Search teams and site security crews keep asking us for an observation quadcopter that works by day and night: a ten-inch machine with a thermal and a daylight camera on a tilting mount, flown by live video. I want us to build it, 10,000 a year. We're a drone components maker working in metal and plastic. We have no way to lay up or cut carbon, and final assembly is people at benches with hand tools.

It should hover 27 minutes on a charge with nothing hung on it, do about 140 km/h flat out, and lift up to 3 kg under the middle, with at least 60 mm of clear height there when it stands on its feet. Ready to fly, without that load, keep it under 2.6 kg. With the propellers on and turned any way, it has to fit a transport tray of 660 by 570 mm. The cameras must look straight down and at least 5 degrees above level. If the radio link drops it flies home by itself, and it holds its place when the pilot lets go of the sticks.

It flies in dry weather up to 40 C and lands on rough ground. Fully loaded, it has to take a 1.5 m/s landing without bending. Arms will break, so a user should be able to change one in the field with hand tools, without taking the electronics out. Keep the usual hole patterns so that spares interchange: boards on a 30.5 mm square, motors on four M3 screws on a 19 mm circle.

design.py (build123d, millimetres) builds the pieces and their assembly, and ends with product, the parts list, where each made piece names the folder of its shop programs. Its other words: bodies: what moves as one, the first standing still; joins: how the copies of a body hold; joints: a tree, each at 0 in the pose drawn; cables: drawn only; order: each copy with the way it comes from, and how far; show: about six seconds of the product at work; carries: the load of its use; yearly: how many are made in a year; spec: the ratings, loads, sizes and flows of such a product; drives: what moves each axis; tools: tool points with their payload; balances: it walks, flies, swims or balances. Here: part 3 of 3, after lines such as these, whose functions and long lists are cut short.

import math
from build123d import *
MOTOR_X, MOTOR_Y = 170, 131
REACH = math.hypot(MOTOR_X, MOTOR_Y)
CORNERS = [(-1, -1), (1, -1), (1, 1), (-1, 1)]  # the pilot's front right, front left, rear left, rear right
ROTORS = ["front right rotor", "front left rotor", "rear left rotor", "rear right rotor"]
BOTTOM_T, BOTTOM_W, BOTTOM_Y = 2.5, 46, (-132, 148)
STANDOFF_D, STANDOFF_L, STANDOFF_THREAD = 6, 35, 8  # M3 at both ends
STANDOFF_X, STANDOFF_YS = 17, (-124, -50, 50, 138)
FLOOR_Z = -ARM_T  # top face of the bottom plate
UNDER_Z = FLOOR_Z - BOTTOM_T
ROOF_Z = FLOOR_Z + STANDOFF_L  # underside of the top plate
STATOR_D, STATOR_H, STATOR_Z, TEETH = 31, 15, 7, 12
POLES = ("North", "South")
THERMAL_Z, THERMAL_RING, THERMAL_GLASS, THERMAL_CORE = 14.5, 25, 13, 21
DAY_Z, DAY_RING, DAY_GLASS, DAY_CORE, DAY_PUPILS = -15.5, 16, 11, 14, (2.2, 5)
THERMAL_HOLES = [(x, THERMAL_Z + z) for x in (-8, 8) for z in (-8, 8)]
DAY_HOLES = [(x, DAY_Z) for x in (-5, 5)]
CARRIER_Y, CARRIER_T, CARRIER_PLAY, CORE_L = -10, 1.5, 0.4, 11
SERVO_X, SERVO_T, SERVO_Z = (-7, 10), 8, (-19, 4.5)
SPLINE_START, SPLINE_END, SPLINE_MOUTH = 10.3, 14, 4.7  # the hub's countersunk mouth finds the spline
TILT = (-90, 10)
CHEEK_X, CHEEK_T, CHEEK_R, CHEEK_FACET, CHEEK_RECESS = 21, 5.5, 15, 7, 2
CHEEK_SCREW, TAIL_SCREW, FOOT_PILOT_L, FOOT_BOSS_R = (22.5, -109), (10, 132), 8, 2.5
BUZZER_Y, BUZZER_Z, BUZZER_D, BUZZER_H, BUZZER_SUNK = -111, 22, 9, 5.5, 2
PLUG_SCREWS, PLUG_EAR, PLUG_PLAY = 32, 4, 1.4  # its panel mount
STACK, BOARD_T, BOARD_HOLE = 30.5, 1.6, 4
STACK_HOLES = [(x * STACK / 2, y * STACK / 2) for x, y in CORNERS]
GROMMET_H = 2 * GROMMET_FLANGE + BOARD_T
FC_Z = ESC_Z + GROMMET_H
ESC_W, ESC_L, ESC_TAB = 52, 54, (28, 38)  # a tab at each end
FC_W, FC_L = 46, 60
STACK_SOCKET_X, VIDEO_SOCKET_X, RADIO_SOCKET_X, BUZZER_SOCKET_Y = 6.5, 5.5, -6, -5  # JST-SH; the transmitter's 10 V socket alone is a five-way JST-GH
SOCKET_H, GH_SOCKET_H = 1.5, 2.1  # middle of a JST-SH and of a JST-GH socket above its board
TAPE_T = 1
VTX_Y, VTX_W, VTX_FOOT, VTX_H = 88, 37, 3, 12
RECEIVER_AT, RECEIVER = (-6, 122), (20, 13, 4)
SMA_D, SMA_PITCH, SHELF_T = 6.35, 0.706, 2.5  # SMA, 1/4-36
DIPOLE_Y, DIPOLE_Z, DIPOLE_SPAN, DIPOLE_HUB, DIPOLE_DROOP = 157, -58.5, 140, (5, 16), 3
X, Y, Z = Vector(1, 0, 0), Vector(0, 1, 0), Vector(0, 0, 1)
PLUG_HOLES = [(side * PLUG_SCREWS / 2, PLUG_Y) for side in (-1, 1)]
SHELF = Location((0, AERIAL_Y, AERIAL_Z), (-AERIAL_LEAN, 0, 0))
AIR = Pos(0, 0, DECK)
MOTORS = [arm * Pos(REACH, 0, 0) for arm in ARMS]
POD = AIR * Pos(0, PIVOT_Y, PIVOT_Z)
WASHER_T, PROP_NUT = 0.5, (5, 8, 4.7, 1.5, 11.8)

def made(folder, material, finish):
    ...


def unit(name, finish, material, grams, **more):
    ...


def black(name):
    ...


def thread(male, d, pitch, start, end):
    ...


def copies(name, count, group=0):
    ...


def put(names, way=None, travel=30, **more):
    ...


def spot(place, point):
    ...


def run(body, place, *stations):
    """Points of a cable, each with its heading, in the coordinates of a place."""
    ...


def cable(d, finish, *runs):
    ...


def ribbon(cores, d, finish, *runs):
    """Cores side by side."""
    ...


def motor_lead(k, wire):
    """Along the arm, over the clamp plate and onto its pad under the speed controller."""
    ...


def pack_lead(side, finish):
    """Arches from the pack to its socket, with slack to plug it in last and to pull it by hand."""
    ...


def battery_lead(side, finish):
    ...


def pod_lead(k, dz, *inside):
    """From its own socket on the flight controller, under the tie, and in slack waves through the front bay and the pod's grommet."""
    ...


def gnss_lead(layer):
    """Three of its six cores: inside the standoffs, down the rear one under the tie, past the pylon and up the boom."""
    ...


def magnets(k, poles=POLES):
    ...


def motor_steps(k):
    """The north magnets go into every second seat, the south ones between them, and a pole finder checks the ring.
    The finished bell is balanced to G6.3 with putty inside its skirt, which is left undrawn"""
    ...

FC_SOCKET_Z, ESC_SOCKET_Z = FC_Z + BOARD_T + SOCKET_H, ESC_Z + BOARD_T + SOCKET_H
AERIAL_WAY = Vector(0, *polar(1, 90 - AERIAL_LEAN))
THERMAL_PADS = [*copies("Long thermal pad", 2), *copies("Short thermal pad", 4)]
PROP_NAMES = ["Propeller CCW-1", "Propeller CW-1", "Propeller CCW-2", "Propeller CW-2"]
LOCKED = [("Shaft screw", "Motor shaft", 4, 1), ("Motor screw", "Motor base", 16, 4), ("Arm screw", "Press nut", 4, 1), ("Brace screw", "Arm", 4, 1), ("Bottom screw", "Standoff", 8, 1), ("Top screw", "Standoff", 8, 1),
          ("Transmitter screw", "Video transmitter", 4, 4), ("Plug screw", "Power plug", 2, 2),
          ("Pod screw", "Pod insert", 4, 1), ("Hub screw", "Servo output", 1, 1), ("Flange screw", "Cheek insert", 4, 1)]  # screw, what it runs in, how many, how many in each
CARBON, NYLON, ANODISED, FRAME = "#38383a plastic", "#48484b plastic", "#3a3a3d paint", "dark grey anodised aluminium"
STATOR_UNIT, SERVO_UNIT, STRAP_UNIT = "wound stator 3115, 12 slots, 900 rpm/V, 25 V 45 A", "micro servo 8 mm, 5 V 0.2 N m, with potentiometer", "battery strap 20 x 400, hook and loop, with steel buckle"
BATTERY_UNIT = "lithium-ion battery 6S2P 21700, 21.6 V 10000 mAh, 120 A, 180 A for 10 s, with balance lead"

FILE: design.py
THERMAL_UNIT, DAY_UNIT, SMA_UNIT = "thermal camera core 640 x 512 with 14 mm lens, 5 V 1 W", "daylight camera 14 x 14 with 2.1 mm lens, 5 V 0.6 W", "SMA bulkhead socket with nut and pigtail"

product = {
    "name": "Ten-inch observation quadcopter with thermal and daylight pod",
    "yearly": 10000,
    "pieces": {
        "Bottom plate": made("bottom_plate", "aluminium 6061-T6", FRAME),
        "Clamp plate": made("clamp_plate", "aluminium 6061-T6", FRAME),
        "Top plate": made("top_plate", "aluminium 6061-T6", FRAME),
        "Arm": made("arm", "aluminium 7075-T6", FRAME),
        "Arm brace": made("arm_brace", "aluminium 6061-T6", FRAME),
        "Load bar": made("load_bar", "aluminium 6061-T6", FRAME),
        "Heat spreader": made("heat_spreader", "aluminium 6061-T6", FRAME),
        "Leg": made("leg", "PA6", NYLON),
        "Leg cap": made("leg_cap", "PA6", NYLON),
        "Motor base": made("motor_base", "aluminium 7075-T6", "dark grey anodised aluminium"),
        "Motor shaft": made("motor_shaft", "stainless steel 420", "stainless steel"),
        "Bell cap": made("bell_cap", "aluminium 7075-T6", "dark grey anodised aluminium"),
        "Rotor ring": made("rotor_ring", "mild steel S235", ANODISED),
        "Propeller CCW": made("propeller_ccw", "PA66+PA6I-GF30", "#8c8c8e plastic"),
        "Propeller CW": made("propeller_cw", "PA66+PA6I-GF30", "#8c8c8e plastic"),
        "Speed controller": made("speed_controller", "FR4", "black plastic"),
        "Flight controller": made("flight_controller", "FR4", "black plastic"),
        "Tail holder": made("tail_holder", "PA6-GF30", NYLON),
        "Mast": made("mast", "PA6", CARBON),
        "Dipole clip": made("dipole_clip", "PA6", NYLON),
        "Drive cheek": made("drive_cheek", "PA6-GF30", NYLON),
        "Idle cheek": made("idle_cheek", "PA6-GF30", NYLON),
        "Pod shell": made("pod_shell", "PA6-GF30", "#545457 plastic"),
        "Pod cover": made("pod_cover", "PA6-GF30", "#545457 plastic"),
        "Camera plate": made("camera_plate", "aluminium 5052-H32", "aluminium"),
        "Tilt bush": made("tilt_bush", "PA6", "black plastic"),
        "Tilt hub": made("tilt_hub", "aluminium 6061-T6", FRAME),
        "Tilt pin": made("tilt_pin", "aluminium 6061-T6", FRAME),
        "Battery pad": made("battery_pad", "rubber", "black rubber"),
        "Stator": unit(STATOR_UNIT, "steel", "electrical steel M270-35A", 38),
        "Winding": unit(STATOR_UNIT, "copper", "copper", 24),
        "Lead sleeve": unit(STATOR_UNIT, "#303032 plastic", "polyolefin", 0.2),
        **{f"{pole} magnet": unit(f"neodymium arc magnet N52SH 15 x 6.3 x 1.2, magnetised radially, {pole.lower()} pole inside", "nickel", "neodymium", 0.86) for pole in POLES},
        "Bearing outer ring": {"bought": "BEARING 685"},
        "Bearing inner ring": {"bought": "BEARING 685"},
        "Servo case": unit(SERVO_UNIT, "black plastic", "PA6-GF30", 7.5),
        "Servo output": unit(SERVO_UNIT, "steel", "steel", 1, threads=[thread(False, 2, 0.4, (0, 0, SPLINE_END), (0, 0, SPLINE_END - 6.5))]),
        "Thermal camera": unit(THERMAL_UNIT, "#1c1c1e paint", "aluminium", 26, threads=[thread(False, 2, 0.4, (x, z - THERMAL_Z, 0), (x, z - THERMAL_Z, 4)) for x, z in THERMAL_HOLES]),
        "Thermal lens": unit(THERMAL_UNIT, "#3f6b58 paint", "germanium", 2),
        "Daylight camera": unit(DAY_UNIT, "#26262a paint", "aluminium", 6, threads=[thread(False, 2, 0.4, (x, z - DAY_Z, 0), (x, z - DAY_Z, 4)) for x, z in DAY_HOLES]),
        "Daylight lens": unit(DAY_UNIT, "#3c4442 paint", "glass", 0.5),
        "Capacitor": unit("low-ESR electrolytic capacitor 1000 uF 35 V", "black plastic", "aluminium", 5),
        "Capacitor tape": unit("double-sided foam tape 1 mm", "grey foam", "foam", 0.1),
        "Receiver tape": unit("double-sided foam tape 1 mm, 12 wide", "grey foam", "foam", 0.1),
        "Video transmitter": unit("video transmitter 5.8 GHz with heat sink, 10 V 4 W", "black anodised aluminium", "aluminium", 24, threads=[thread(False, 3, 0.5, (x, y, 0), (x, y, 7)) for x, y in STACK_HOLES]),
        "Receiver": unit("radio control receiver 900 MHz in heat-shrink, 5 V 0.5 W", "black plastic", "FR4", 2),
        "GNSS and compass": unit("GNSS receiver M10 with QMC5883L compass and patch antenna, in heat-shrink, six-way JST-GH, 5 V 0.25 W", "black plastic", "FR4", 8),
        "GNSS tape": unit("double-sided acrylic foam tape 1 mm, 18 wide", "grey foam", "foam", 0.2),
        "Buzzer": unit("buzzer 9 mm, 5 V 0.15 W", "#58585a plastic", "ABS", 1),
        "SMA socket": unit(SMA_UNIT, "brass", "brass", 3, threads=[thread(True, SMA_D, SMA_PITCH, (0, 0, -SHELF_T), (0, 0, 7.5))]),
        "SMA nut": unit("SMA panel nut 1/4-36", "brass", "brass", 0.4, threads=[thread(False, SMA_D, SMA_PITCH, (0, 0, 0), (0, 0, 2))]),
        "Video antenna": unit("capped video antenna 5.8 GHz, SMA, 130 mm", "#77777a plastic", "PC", 11, threads=[thread(False, SMA_D, SMA_PITCH, (0, 0, 3), (0, 0, 7.5))]),
        "Control antenna": unit("T dipole antenna 900 MHz", "#606062 plastic", "TPE", 4),
        "Battery": unit(BATTERY_UNIT, "#1a1a1c plastic", "lithium-ion cells", 930),
        "Battery lead": unit("XT90 socket on 10 AWG leads, 90 A, 180 A peak", "black plastic", "copper", 20),
        "Balance lead": unit(BATTERY_UNIT, "#3a3a3c plastic", "copper", 4),
        "Power plug": unit("XT90 panel plug with brass nuts, 90 A, 180 A peak", "yellow plastic", "PA6", 11, threads=[thread(False, 3, 0.5, (x, y, ROOF_Z), (x, y, ROOF_Z - PLUG_EAR)) for x, y in PLUG_HOLES]),
        "Strap": unit(STRAP_UNIT, "#2c2c2e fabric", "fabric", 9),
        "Buckle": unit(STRAP_UNIT, "chrome", "steel", 1.7),
        **dict.fromkeys(("Cable tie", "Lead tie", "Antenna tie", "GNSS tie"), unit("cable tie 2.5 x 100", "black plastic", "PA6", 0.2)),
        "Long thermal pad": unit("thermal gap pad 24 x 10 x 3, very soft, insulating, 6 W/mK", "light blue rubber", "silicone", 2.3),
        "Short thermal pad": unit("thermal gap pad 6.4 x 10 x 3, very soft, insulating, 6 W/mK", "light blue rubber", "silicone", 0.6),
        "Board grommet": unit("silicone damping grommet M3", "orange rubber", "silicone", 0.2),
        "Pod grommet": unit("slit rubber grommet 7 mm", "black rubber", "rubber", 0.2),
        "Standoff": unit("round aluminium standoff M3 x 35, 6 across, female at both ends", "black anodised aluminium", "aluminium", 2.3,
                         threads=[thread(False, 3, 0.5, (0, 0, end), (0, 0, abs(end - STANDOFF_THREAD))) for end in (0, STANDOFF_L)]),
        "Press nut": {"bought": "CLINCH M3"},
        "Arm dowel": {"bought": "ISO2338 3x8"},
        "Arm screw": black("ISO7380 M3x14"),
        "Long arm screw": black("ISO7380 M3x16"),
        "Brace screw": {"bought": "ISO7380 M3x8"},
        "Bottom screw": black("ISO7380 M3x8"),
        "Top screw": black("ISO7380 M3x8"),
        "Leg screw": {"bought": "TAPPING 2.9x9.5"},
        "Motor washer": black("ISO7089 M3"),
        "Motor screw": black("ISO7380 M3x12"),
        "Shaft washer": {"bought": "ISO7089 M3"},
        "Shaft screw": black("ISO7380 M3x6"),
        "Propeller nut": unit("flanged nylon-insert lock nut M5, low", "zinc steel", "steel", 1.8, threads=[thread(False, 5, 0.8, (0, 0, 0), (0, 0, PROP_NUT[2] + PROP_NUT[3]))]),
        "Stack stud": {"bought": "STUD M3x25"},
        "Stack nut": {"bought": "ISO10511 M3"},
        "Transmitter screw": black("ISO7380 M3x8"),
        "Camera screw": {"bought": "ISO7045 M2x4"},
        "Pod insert": {"bought": "INSERT M2x4"},
        "Pod screw": black("ISO7045 M2x20"),
        "Servo pad": {"bought": "FOOT 5x1.5"},
        "Foot screw": black("TAPPING 2.2x9.5"),
        "Plug screw": black("ISO7380 M3x6"),
        "Hub screw": black("ISO7045 M2x12"),
        "Cheek insert": {"bought": "INSERT M2x3"},
        "Flange screw": black("ISO10642 M2x5"),
    },
    "bodies": {
        "frame": ["Bottom plate-1"],
        **{rotor: [*[f"{name}-{k + 1}" for name in ("Bell cap", "Rotor ring", "Motor shaft", "Shaft washer", "Shaft screw", "Propeller nut")], PROP_NAMES[k],
                   *magnets(k), *copies("Bearing inner ring", 2, k)] for k, rotor in enumerate(ROTORS)},
        "pod": ["Pod shell-1", "Pod cover-1", "Camera plate-1", "Thermal camera-1", "Thermal lens-1", "Daylight camera-1", "Daylight lens-1", "Pod grommet-1", "Servo case-1",
                *copies("Camera screw", 6), *copies("Pod insert", 4), *copies("Pod screw", 4), *copies("Servo pad", 2), *copies("Tilt bush", 2)],
    },
    "joins": [
        *[[nut, "Clamp plate-1", "press"] for nut in copies("Press nut", 8)], *[[dowel, "Bottom plate-1", "press"] for dowel in copies("Arm dowel", 8)],
        *[[stud, "Clamp plate-1", "press"] for stud in copies("Stack stud", 4)],
        ["Heat spreader-1", "Clamp plate-1", "glue"],  # by a film of heat-conducting epoxy
        *[[pad, "Heat spreader-1", "glue"] for pad in THERMAL_PADS],  # by their tacky side
        *[join for k in range(4) for join in (
            [f"Stator-{k + 1}", f"Motor base-{k + 1}", "glue"], [f"Motor shaft-{k + 1}", f"Bell cap-{k + 1}", "press"], [f"Rotor ring-{k + 1}", f"Bell cap-{k + 1}", "glue"],
            [f"Cable tie-{k + 1}", f"Arm-{k + 1}", "tie"],
            *[[magnet, f"Rotor ring-{k + 1}", "glue"] for magnet in magnets(k)],
            *[[ring, f"Motor base-{k + 1}", "press"] for ring in copies("Bearing outer ring", 2, k)],
            *[[ring, f"Motor shaft-{k + 1}", "glue"] for ring in copies("Bearing inner ring", 2, k)])],  # medium retaining compound, which lets go under a puller
        ["Capacitor-1", "Speed controller-1", "solder"], ["Capacitor tape-1", "Bottom plate-1", "glue"], ["Capacitor-1", "Capacitor tape-1", "glue"],
        ["Receiver tape-1", "Bottom plate-1", "glue"], ["Receiver-1", "Receiver tape-1", "glue"], ["Buzzer-1", "Idle cheek-1", "glue"],
        ["GNSS tape-1", "Tail holder-1", "glue"], ["GNSS and compass-1", "GNSS tape-1", "glue"], ["GNSS tie-1", "Standoff-7", "tie"],  # the tray's floor is primed; its rim takes side loads
        ["Mast-1", "Tail holder-1", "glue"], ["Dipole clip-1", "Mast-1", "glue"], ["Control antenna-1", "Dipole clip-1", "glue"],  # bedded in silicone
        *[[tie, "Dipole clip-1", "tie"] for tie in copies("Antenna tie", 2)], ["Lead tie-1", "Bottom plate-1", "tie"],
        *[[insert, "Pod shell-1", "press"] for insert in copies("Pod insert", 4)],  # knurled and melted in
        *[[insert, cheek, "press"] for k, cheek in enumerate(("Drive cheek-1", "Idle cheek-1")) for insert in copies("Cheek insert", 2, k)],  # knurled and melted in
        *[[bush, "Pod shell-1", "glue"] for bush in copies("Tilt bush", 2)],  # a mandrel holds them in line until they have set
        *[[pad, "Pod cover-1", "glue"] for pad in copies("Servo pad", 2)],  # self-adhesive; the jaws squeeze them onto the servo's case
        ["Battery pad-1", "Top plate-1", "glue"],
        ["Power plug-1", "Battery lead-1", "press"],  # a hand plugs it in, and its split contacts hold it
        ["Thermal lens-1", "Thermal camera-1", "glue"], ["Daylight lens-1", "Daylight camera-1", "glue"], ["Balance lead-1", "Battery-1", "solder"],  # as bought
        *[[strap, held, "tie"] for strap in copies("Strap", 2) for held in ("Battery-1", "Top plate-1")],  # pulled tight and closed by hook and loop
        *[[f"{screw}-{k + 1}", f"{nut}-{k // each + 1}", "glue"] for screw, nut, count, each in LOCKED for k in range(count)],
        *[[f"Long arm screw-{k}", f"Press nut-{k + 4}", "glue"] for k in range(1, 5)],
    ],
    "joints": [
        *[{"name": rotor, "type": "hinge", "on": "frame", "moves": rotor, "at": spot(MOTORS[k], (0, 0, STATOR_Z + STATOR_H / 2)), "axis": [0, 0, 1]} for k, rotor in enumerate(ROTORS)],
        {"name": "pod tilt", "type": "hinge", "on": "frame", "moves": "pod", "at": spot(POD, (0, 0, 0)), "axis": [-1, 0, 0], "range": list(TILT)},
    ],
    # 900 rpm/V gives 0.0106 N m an ampere: 24 A rated, 42 A peak, to which the speed controller limits its duty; it stops at 15,000 rpm, the top speed of about 140 km/h
    # By usual propeller coefficients, the four lift about 55 N at the rated torque and 98 N at the peak; the aircraft weighs 23 N, with its payload 52 N
    "drives": [
        *[{"joint": rotor, "by": [f"Stator-{k + 1}", f"Rotor ring-{k + 1}"], "rated": 0.25, "peak": 0.45, "speed": 90000} for k, rotor in enumerate(ROTORS)],
        {"joint": "pod tilt", "by": ["Servo output-1", "Servo case-1"], "rated": 0.1, "peak": 0.2, "speed": 500},
    ],
    "tools": [{"on": "Bottom plate-1", "at": spot(AIR, (0, 0, UNDER_Z)), "payload_kg": 3}],
    "balances": True,
    # Supply rails
    #   21.6 V, 17 A in hover, 55 A with the payload, about 115 A in a dash at top speed, 150 A for seconds (four motors at their peak, the pack sagged to 18 V): battery, XT90 (the hard disconnect), two 10 AWG leads,
    #     shunt, capacitors and a 26 V suppressor, four bridges on the speed controller; the converters bear 65 V, the pod's 36 V
    #     the bridges lose about 16 W with the payload, which thermal pads and a spreader lead into the frame
    #   21.6 V, 2 A: speed controller to flight controller, by a 3 A fuse and the ten-wire harness (two contacts a pole), with four throttle signals, current and telemetry
    #   5 V, 1 A, for flight alone: converter on the flight controller, for its own chips (3.3 V), receiver, buzzer, and GNSS receiver with compass
    #   5 V, 2 A, for the pod: a converter behind its own 1 A fuse, for both cameras and, through a resettable 0.75 A fuse, the servo
    #   10 V, 1 A: a converter behind its own 1 A fuse, for the video transmitter
    # Loads
    #   each motor: its bridge, by three 18 AWG leads; no encoder or brake, the bridge reads the idle winding and brakes with it
    #   tilt servo, thermal and daylight camera: a three-way socket and a three-wire lead each
    #   the shunt's Kelvin taps feed an amplifier, 12.5 mV an ampere, which the flight controller filters at 16 Hz; each bridge's chip reports its temperature by telemetry
    #   the flight controller reads these and the pack's voltage, eases the throttle above 150 A or 100 C or under 17 V, and warns by buzzer and overlay
    #   receiver (four-way; its arming switch stops the motors), video transmitter (five-way, of another series), buzzer: a socket and a lead each; each antenna: a coaxial lead
    #   GNSS receiver and compass: a six-way socket and lead (5 V, a UART, an I2C bus of their own, ground); by them the aircraft holds its place, and flies home if the link drops
    "cables": [
        *[motor_lead(k, wire) for k in range(4) for wire in range(3)],
        *[lead(side, finish) for lead in (pack_lead, battery_lead) for side, finish in ((1, "red rubber"), (-1, "black rubber"))],
        *ribbon(10, 0.9, "white plastic", run("frame", AIR, ((STACK_SOCKET_X, -ESC_TAB[1], ESC_SOCKET_Z), -Y), ((STACK_SOCKET_X, -ESC_TAB[1] - 4.5, ESC_SOCKET_Z + GROMMET_H / 2), Z),
                                              ((STACK_SOCKET_X, -ESC_TAB[1], FC_SOCKET_Z), Y), ((STACK_SOCKET_X, -FC_L / 2, FC_SOCKET_Z), Y))),
        *pod_lead(0, -0.75, ((-11, 1.8, -17.3), (-0.1, -1, -0.1)), ((SERVO_X[0], -2.8, -17.5), (1, -0.2, 0))),
        *pod_lead(1, 0, ((-9.4, -1, -14.8), (0, -1, 0.35)), ((-6.3, -6.2, -11.8), (0.8, -0.2, 0.15)), ((0, CARRIER_Y, DAY_Z + 3.5), (0, -1, -0.1))),
        *pod_lead(2, 0.75, ((-9.2, 2, -11), (0, -0.6, 1)), ((-9.2, -1.2, -3.5), (0, -0.1, 1)), ((-9.2, -1.8, 5), (0, -0.3, 1)), ((-2, CARRIER_Y, THERMAL_Z), -Y)),
        *ribbon(5, 0.9, "black rubber", run("frame", AIR, ((VIDEO_SOCKET_X, FC_L / 2, FC_Z + BOARD_T + GH_SOCKET_H), Y), ((9, 52, 19.5), (0.2, 1, 0)), ((15.5, VTX_Y - VTX_W / 2 + 6, FLOOR_Z + VTX_H), -Z))),
        *ribbon(4, 0.9, "black rubber", run("frame", AIR, ((RADIO_SOCKET_X, FC_L / 2, FC_SOCKET_Z), Y), ((-9, 52, 19.5), Y), ((-12, 105, 11), Y), ((-12, RECEIVER_AT[1] - 3, FLOOR_Z + TAPE_T + RECEIVER[2]), -Z))),
        *gnss_lead(-1), *gnss_lead(1),
        *ribbon(2, 0.9, "black rubber", run("frame", AIR, ((-FC_W / 2, BUZZER_SOCKET_Y, FC_SOCKET_Z), -X), ((-28, BUZZER_SOCKET_Y - 5, FC_SOCKET_Z), -Y), ((-25, -FC_L / 2, 22), (0.4, -1, 0)),
                                            ((-11, -48, 22), -Y), ((-13.5, BUZZER_Y + 7, BUZZER_Z), -Y), ((-20, BUZZER_Y, BUZZER_Z), -X), ((BUZZER_SUNK - CHEEK_X - CHEEK_T, BUZZER_Y, BUZZER_Z), -X))),
        cable(1.8, "#b08860 plastic", run("frame", AIR, ((9, VTX_Y + VTX_W / 2, -1), Y), ((5, RECEIVER_AT[1], 0), (-0.35, 1, 0)), ((1.2, STANDOFF_YS[3] - 2, -2), Y), ((0.8, STANDOFF_YS[3] + 7, 0), (0, 1, 1.2))),
              run("frame", AIR * SHELF, ((0, 0, -SHELF_T - 7), Z))),
        cable(1.2, "black rubber", run("frame", AIR, ((-3.5, RECEIVER_AT[1] + 2, FLOOR_Z + TAPE_T + RECEIVER[2]), (0, 0.5, 1)), ((-1.5, TAIL_SCREW[1], 0), (0.1, 1, -0.2)), ((-1.5, BOTTOM_Y[1], -3.5), (0, 1, -0.3)),
                                       ((0, DIPOLE_Y, -15), -Z), ((0, DIPOLE_Y, DIPOLE_Z + DIPOLE_HUB[0]), -Z))),
    ],
    "order": [
        put("Bottom plate-1"), put(copies("Arm dowel", 8), Z), *[put(arm, Vector(x * MOTOR_X, y * MOTOR_Y) / REACH, 35) for arm, (x, y) in zip(copies("Arm", 4), CORNERS)],
        {"group": "clamp", "steps": [put("Clamp plate-1"), put(copies("Press nut", 8), Z), put(copies("Stack stud", 4), -Z), put("Heat spreader-1", Z)]},
        put("@clamp", Z), put(copies("Arm screw", 4), -Z), put(copies("Load bar", 2), -Z), put(copies("Long arm screw", 4), -Z),
        put(copies("Arm brace", 2), -Z), put(copies("Brace screw", 4), -Z),
        put(copies("Standoff", 8), Z), put(copies("Bottom screw", 8), -Z),
        *[step for k in range(4) for step in (motor_steps(k), put(f"@motor {k + 1}", Z))], put(copies("Motor washer", 16), -Z), put(copies("Motor screw", 16), -Z),
        put(THERMAL_PADS, Z), put(["Capacitor tape-1", "Receiver tape-1"], Z),
        {"group": "speed controller", "steps": [put("Speed controller-1"), put(copies("Board grommet", 4), Z), put("Capacitor-1", -Z)]}, put("@speed controller", Z, 45),
        {"group": "flight controller", "steps": [put("Flight controller-1"), put(copies("Board grommet", 4, 1), Z)]}, put("@flight controller", Z), put(copies("Stack nut", 4), Z),
        put(["Video transmitter-1", "Receiver-1"], Z, 45), put(copies("Transmitter screw", 4), -Z),
        {"group": "tail", "steps": [put("Tail holder-1"), put("SMA socket-1", -AERIAL_WAY, 50), put("SMA nut-1", AERIAL_WAY), put("Mast-1", -Z),
                                    put("Dipole clip-1", -Z), put("Control antenna-1", path=[[0, 0, 8], [0, -20, 0]]), put(copies("Antenna tie", 2), in_place="tied"),
                                    put("GNSS tape-1", Z), put("GNSS and compass-1", Z)]},
        put("@tail", Z, 110), put("GNSS tie-1", in_place="tied"), {"group": "drive side", "steps": [put("Drive cheek-1"), put(copies("Cheek insert", 2), X)]}, put("@drive side", Z, 45),
        {"group": "idle side", "steps": [put("Idle cheek-1"), put(copies("Cheek insert", 2, 1), -X), put("Buzzer-1", -X)]}, put("@idle side", Z, 45), put(copies("Foot screw", 4), -Z),
        put(copies("Leg", 4), -Z), put(copies("Leg cap", 4), Z), put(copies("Leg screw", 8), Z), put(copies("Cable tie", 4), in_place="tied"),
        {"group": "top", "steps": [put("Top plate-1"), put("Power plug-1", -Z), put(copies("Plug screw", 2), Z), put("Battery pad-1", Z)]}, put("@top", Z), put(copies("Top screw", 8), Z),
        {"group": "nose", "steps": [
            put("Pod shell-1"), put(copies("Pod insert", 4), Y),
            {"group": "cameras", "steps": [put("Camera plate-1"), put(["Thermal camera-1", "Thermal lens-1"], -Y), put(["Daylight camera-1", "Daylight lens-1"], -Y), put(copies("Camera screw", 6), Y)]},
            put("@cameras", Y, 50),
            {"group": "cover", "steps": [put("Pod cover-1"), put("Pod grommet-1", Y), put("Servo pad-1", -Y, 4), put("Servo pad-2", Y, 4),
                                         put(["Servo case-1", "Servo output-1"], path=[[0, 0, 8], [0, -30, 0]])]},
            put("@cover", Y), put(copies("Pod screw", 4), Y), put("Tilt bush-1", X), put("Tilt bush-2", -X)]},
        put("@nose", -Z, 55), put("Tilt pin-1", -X), put(copies("Flange screw", 2, 1), -X), put("Tilt hub-1", X), put(copies("Flange screw", 2), X), put("Hub screw-1", X), put("Lead tie-1", in_place="tied"),
        put("Video antenna-1", AERIAL_WAY), put(PROP_NAMES, Z), put(copies("Propeller nut", 4), Z),  # each propeller is balanced first
        put(["Battery-1", "Balance lead-1"], Z, 80), put(copies("Strap", 2), in_place="threaded"), put(copies("Buckle", 2), X),  # each buckle is sewn to its strap and comes with it
        put("Battery lead-1", Z, 15),  # the aircraft is dead until this last step
    ],
    "show": [
        {"move": {**{rotor: turns * 360 * (-1) ** k for k, rotor in enumerate(ROTORS)}, "pod tilt": tilt}, "seconds": seconds, "steady": True}
        for turns, tilt, seconds in ((1, 0, 1), (4, -45, 1.3), (7, TILT[0], 1.3), (11, TILT[1], 1.7), (12, 0, 0.7))
    ],
    "carries": [{"on": copies("Load bar", 2), "newtons": 30}],
    "spec": {
        "grams": 2100,
        "volts": 21.6, "watts": 400, "run_hours": 0.45,
        "mates": [["Clamp plate-1", "holes 30.5"], ["Motor base-1", "PCD 19"]],
    },
}
